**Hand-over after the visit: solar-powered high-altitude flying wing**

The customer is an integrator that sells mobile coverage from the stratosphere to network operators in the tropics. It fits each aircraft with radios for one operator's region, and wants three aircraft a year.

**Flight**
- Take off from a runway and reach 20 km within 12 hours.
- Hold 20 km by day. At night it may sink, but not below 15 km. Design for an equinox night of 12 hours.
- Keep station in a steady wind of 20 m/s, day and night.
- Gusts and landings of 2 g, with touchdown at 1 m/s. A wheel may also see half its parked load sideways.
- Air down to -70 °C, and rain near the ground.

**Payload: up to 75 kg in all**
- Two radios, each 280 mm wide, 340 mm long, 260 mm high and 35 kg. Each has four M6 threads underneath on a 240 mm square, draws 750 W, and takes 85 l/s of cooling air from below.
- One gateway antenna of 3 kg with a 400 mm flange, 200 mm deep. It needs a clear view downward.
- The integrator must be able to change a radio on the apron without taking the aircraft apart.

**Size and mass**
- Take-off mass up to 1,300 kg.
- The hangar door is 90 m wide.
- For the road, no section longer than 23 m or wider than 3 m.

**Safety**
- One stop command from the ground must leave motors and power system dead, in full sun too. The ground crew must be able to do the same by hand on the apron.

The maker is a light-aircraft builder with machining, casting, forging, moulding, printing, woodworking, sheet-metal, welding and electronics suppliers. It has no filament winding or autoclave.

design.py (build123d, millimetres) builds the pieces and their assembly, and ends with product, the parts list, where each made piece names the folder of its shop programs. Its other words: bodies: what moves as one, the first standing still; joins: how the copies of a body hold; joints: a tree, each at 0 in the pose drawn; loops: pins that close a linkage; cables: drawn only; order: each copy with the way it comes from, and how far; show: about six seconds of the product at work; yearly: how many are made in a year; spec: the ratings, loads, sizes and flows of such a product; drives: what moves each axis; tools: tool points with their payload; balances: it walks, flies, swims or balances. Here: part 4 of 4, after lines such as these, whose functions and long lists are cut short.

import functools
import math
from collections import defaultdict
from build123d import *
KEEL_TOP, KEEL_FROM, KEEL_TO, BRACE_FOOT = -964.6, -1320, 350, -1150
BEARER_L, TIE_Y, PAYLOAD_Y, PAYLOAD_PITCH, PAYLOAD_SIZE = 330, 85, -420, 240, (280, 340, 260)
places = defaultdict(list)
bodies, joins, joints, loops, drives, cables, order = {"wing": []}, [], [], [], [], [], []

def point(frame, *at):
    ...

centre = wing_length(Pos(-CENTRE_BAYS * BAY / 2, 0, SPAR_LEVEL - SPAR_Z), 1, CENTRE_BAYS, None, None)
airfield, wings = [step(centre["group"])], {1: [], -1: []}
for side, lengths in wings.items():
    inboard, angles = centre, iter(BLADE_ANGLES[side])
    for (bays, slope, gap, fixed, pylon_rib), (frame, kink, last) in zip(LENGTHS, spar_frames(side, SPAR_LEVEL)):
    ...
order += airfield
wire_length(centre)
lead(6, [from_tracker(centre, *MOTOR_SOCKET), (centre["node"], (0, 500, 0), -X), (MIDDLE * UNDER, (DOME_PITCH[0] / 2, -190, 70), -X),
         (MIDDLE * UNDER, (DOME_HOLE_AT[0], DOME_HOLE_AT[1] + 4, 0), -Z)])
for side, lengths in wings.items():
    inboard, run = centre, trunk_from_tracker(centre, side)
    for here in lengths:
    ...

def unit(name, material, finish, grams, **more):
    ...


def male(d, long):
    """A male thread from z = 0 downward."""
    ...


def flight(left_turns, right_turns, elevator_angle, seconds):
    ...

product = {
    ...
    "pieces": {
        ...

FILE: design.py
        "Splice pin": unit("extra-long shoulder screw 12 x 230, M10, 12.9", "alloy steel 12.9", "blackened steel", 230, threads=male(10, 16)),
        "Pod pin": unit("shoulder screw 10 x 16, M8, ISO 7379, 12.9", "alloy steel 12.9", "blackened steel", 24.1, threads=male(8, 13)),
        "Axle": {"bought": "ISO4762 M12x130"},
        "Lock nut": {"bought": "ISO7040 M6"},
        "Frame nut": {"bought": "ISO7040 M8"},
        "Axle nut": {"bought": "ISO7040 M12"},
        "Splice nut": {"bought": "ISO4032 M10"},
        "Tie rod": {"bought": "ROD M6x785"},
        "Standoff": {"bought": "STANDOFF M3x10"},
    },
    "bodies": bodies,
    "joins": joins,
    "joints": joints,
    "loops": loops,
    "drives": drives,
    # Energy. By day it holds 20 km on 18 kW, and climbs on to 21.5 km once the batteries are full. At dusk it glides down to 16.5 km,
    #   where 14 kW hold it. A night of 12 h then takes 170 of the batteries' 186 kWh, and an equinox day in the tropics gives 400 kWh
    #   for 370 used. Longer nights and a lower sun are beyond it.
    # Rails. Bus 84 to 118 V: 16 battery modules (115 Ah each) behind the four power units' contactors and fuses, 2 x 80 A a pod, and
    #   140 solar strips (53 kW) in 13 strings of 64 to 85 V and 55 A, each through two array contactors, one of them in its middle, and a tracker board. 12 V,
    #   2 x 15 A a pod: the power units' converters; the gate drivers have their own. 3.3 V: a regulator on each board. The orange
    #   trunk (4 x 8 mm2, 2 x 2.5 mm2, run line, two CAN pairs) goes from tracker to tracker, and is plugged into each power unit;
    #   at a panel joint, the outer panel's end of it is handed through the ribs and down into the pod.
    # Each motor (37 A rated, 50 A peak; its driver takes 25 A from the bus at most), its Hall sensors and its thermistor: its driver board, by a phase
    #   lead and a sensor lead; the driver: its tracker's 30 A outlet, through the plug in the lug (2 x 4 mm2, run line, CAN). Each servo
    #   (1.5 A peak, with its heater): its tracker's 8 A outlet and chain (2 x 0.75 mm2, CAN).
    # Commands go by two trunk CANs, terminated at the tip trackers. Each tracker passes them on to a CAN of its own, for its servos and its driver.
    # Inertial and pressure sensors are on the flight boards; air data probe, command radio and, by way of the power unit, navigation aerial
    #   plug into them. Heaters and payload with its blower: their power unit. Gateway dome: the centre tracker's outlet, and
    #   Ethernet from each payload. There are no brakes.
    # Stop: an auxiliary contact of each battery contactor feeds the 12 V run line, which holds the array contactors and enables the
    #   drivers' gates by wire. Taking out the arming keys, or the radios' termination signal, drops them all: motors and bus are then dead.
    # The boards are lacquered against rain and thin air, and those outside the pods have parts screened for -70 C
    "cables": cables,
    "order": order,
    "tools": [{"on": f"Keel-{n}", "at": point(lengths[0]["pod"], 0, PAYLOAD_Y, KEEL_TOP), "payload_kg": 37.5} for n, lengths in zip((1, 3), wings.values())],
    "balances": True,
    "show": [flight(2, 2, 20, 1.5), flight(5, 3, 0, 1.5), flight(7, 5, -20, 1.5), flight(9, 9, 0, 1.5)],
    "spec": {"size": [78000, None, None], "grams": 1150000, "volts": 101, "watts": 18000,
             "hot": {f"{name}-{n + 1}": 30 for name in ("Heater", "Hood heater") for n in range(len(places[name]))}},
}
